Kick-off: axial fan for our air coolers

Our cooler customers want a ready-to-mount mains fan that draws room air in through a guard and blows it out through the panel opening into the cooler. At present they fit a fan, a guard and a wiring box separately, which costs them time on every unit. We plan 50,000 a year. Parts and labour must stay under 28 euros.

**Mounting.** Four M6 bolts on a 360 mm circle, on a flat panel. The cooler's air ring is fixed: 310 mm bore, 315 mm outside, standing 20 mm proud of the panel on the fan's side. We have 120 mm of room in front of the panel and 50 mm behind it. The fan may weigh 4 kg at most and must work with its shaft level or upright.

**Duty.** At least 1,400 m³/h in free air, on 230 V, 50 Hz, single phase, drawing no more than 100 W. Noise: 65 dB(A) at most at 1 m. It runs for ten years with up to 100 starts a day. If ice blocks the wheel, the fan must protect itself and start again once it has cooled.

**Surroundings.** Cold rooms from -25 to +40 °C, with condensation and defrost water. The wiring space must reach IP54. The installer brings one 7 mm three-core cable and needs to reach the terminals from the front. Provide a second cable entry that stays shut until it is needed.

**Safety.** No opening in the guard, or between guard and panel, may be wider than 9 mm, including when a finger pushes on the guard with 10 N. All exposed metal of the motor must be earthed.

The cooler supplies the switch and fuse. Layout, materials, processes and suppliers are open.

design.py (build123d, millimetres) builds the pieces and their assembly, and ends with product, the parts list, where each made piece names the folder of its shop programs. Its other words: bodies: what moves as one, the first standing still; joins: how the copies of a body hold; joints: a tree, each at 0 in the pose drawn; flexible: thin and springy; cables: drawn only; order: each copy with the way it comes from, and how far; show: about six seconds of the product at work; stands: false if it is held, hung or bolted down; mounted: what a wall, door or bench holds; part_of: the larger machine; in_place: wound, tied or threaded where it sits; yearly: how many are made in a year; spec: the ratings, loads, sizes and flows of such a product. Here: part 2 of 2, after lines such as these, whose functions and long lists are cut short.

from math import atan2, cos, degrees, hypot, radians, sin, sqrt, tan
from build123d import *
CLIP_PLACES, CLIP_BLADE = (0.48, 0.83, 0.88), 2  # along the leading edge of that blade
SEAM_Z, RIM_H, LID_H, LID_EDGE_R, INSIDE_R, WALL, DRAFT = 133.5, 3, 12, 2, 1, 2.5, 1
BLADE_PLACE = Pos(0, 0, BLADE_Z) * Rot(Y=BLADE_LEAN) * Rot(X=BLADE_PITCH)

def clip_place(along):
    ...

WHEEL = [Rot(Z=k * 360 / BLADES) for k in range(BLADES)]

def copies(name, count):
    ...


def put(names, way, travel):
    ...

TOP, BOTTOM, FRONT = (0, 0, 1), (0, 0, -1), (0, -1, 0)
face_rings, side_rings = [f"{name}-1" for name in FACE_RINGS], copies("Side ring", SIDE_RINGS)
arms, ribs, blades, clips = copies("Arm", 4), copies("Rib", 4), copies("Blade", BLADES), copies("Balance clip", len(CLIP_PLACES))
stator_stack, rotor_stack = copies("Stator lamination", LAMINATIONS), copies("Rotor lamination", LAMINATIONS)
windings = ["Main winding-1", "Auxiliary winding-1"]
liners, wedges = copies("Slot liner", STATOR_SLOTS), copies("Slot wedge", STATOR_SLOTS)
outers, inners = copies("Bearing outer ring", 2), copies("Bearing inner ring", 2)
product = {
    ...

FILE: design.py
    "order": [
        {"group": "guard", "steps": [
            {"put": ["Centre plate-1"]}, put(arms, TOP, 30), put(face_rings, BOTTOM, 100), put(side_rings, BOTTOM, 90), put(ribs, TOP, 90)]},
        {"group": "stator", "steps": [
            {"put": [stator_stack[0]]}, *[put(sheet, TOP, 10) for sheet in stator_stack[1:]], put(liners, TOP, 40),
            *[{"put": [coil], "in_place": "wound"} for coil in windings], put(wedges, TOP, 50), put("Thermal switch-1", TOP, 15)]},
        {"group": "impeller", "steps": [
            {"put": ["Blade band-1"]}, *[put(b, list((turn * BLADE_PLACE).x_axis.direction), 40) for b, turn in zip(blades, WHEEL)]]},
        {"group": "rotor", "steps": [
            {"put": [rotor_stack[0]]}, *[put(sheet, TOP, 10) for sheet in rotor_stack[1:]],
            put("Rotor bell-1", BOTTOM, 80),
            put("Shaft-1", TOP, 115), put("@impeller", TOP, 100),
            *[put(c, list(-(WHEEL[CLIP_BLADE] * clip_place(along)).x_axis.direction), 15) for c, along in zip(clips, CLIP_PLACES)],
            put([outers[0], inners[0]], TOP, 90)]},
        {"group": "box", "steps": [{"put": ["Junction box-1"]}, put("Gland seal-1", FRONT, 10), put("Cable gland-1", FRONT, 12)]},
        {"group": "lid", "steps": [{"put": ["Lid-1"]}, put("Lid gasket-1", BOTTOM, 10)]},
        {"put": ["Stator flange-1"]}, put("Grommet-1", TOP, 15), put("@stator", BOTTOM, 75), put("Stator circlip-1", BOTTOM, 30),
        put("@rotor", BOTTOM, 115), put([outers[1], inners[1]], TOP, 20),
        put("Wave spring-1", TOP, 15), put("Thrust washer-1", TOP, 15), put("Retaining clip-1", (-1, 0, 0), 40),
        put("@guard", TOP, 80), put(copies("Lock washer", 5), TOP, 30), put(copies("Guard screw", 4), TOP, 30),
        put("Earth lug-1", TOP, 30), put("Earth screw-1", TOP, 30),
        put("Base gasket-1", TOP, 30), put("@box", TOP, 40), *[put(copies(name, 4), TOP, 50) for name in ("Sleeve", "Plain washer", "Spring washer", "Box screw")],
        put("Terminal strip-1", TOP, 40), put(copies("Strip screw", 2), TOP, 40), put("Capacitor-1", TOP, 40), put("Capacitor screw-1", TOP, 40),
        put("@lid", TOP, 30), put(copies("Lid screw", 2), TOP, 30),
    ],
    "show": [{"move": {"spin": 180}, "seconds": 1.5}, {"move": {"spin": 1800}, "seconds": 4.5, "steady": True}],
    "stands": False, "mounted": arms,
    "part_of": "air cooler",  # which gives the air ring, the supply cable, the switch and the fuse
    "spec": {"volts": 230, "watts": 80, "ip": 54, "grams": 3600, "size": [None, None, SEAM_Z + LID_H]},  # IP54 is the box's; the motor has a labyrinth and drain holes
}
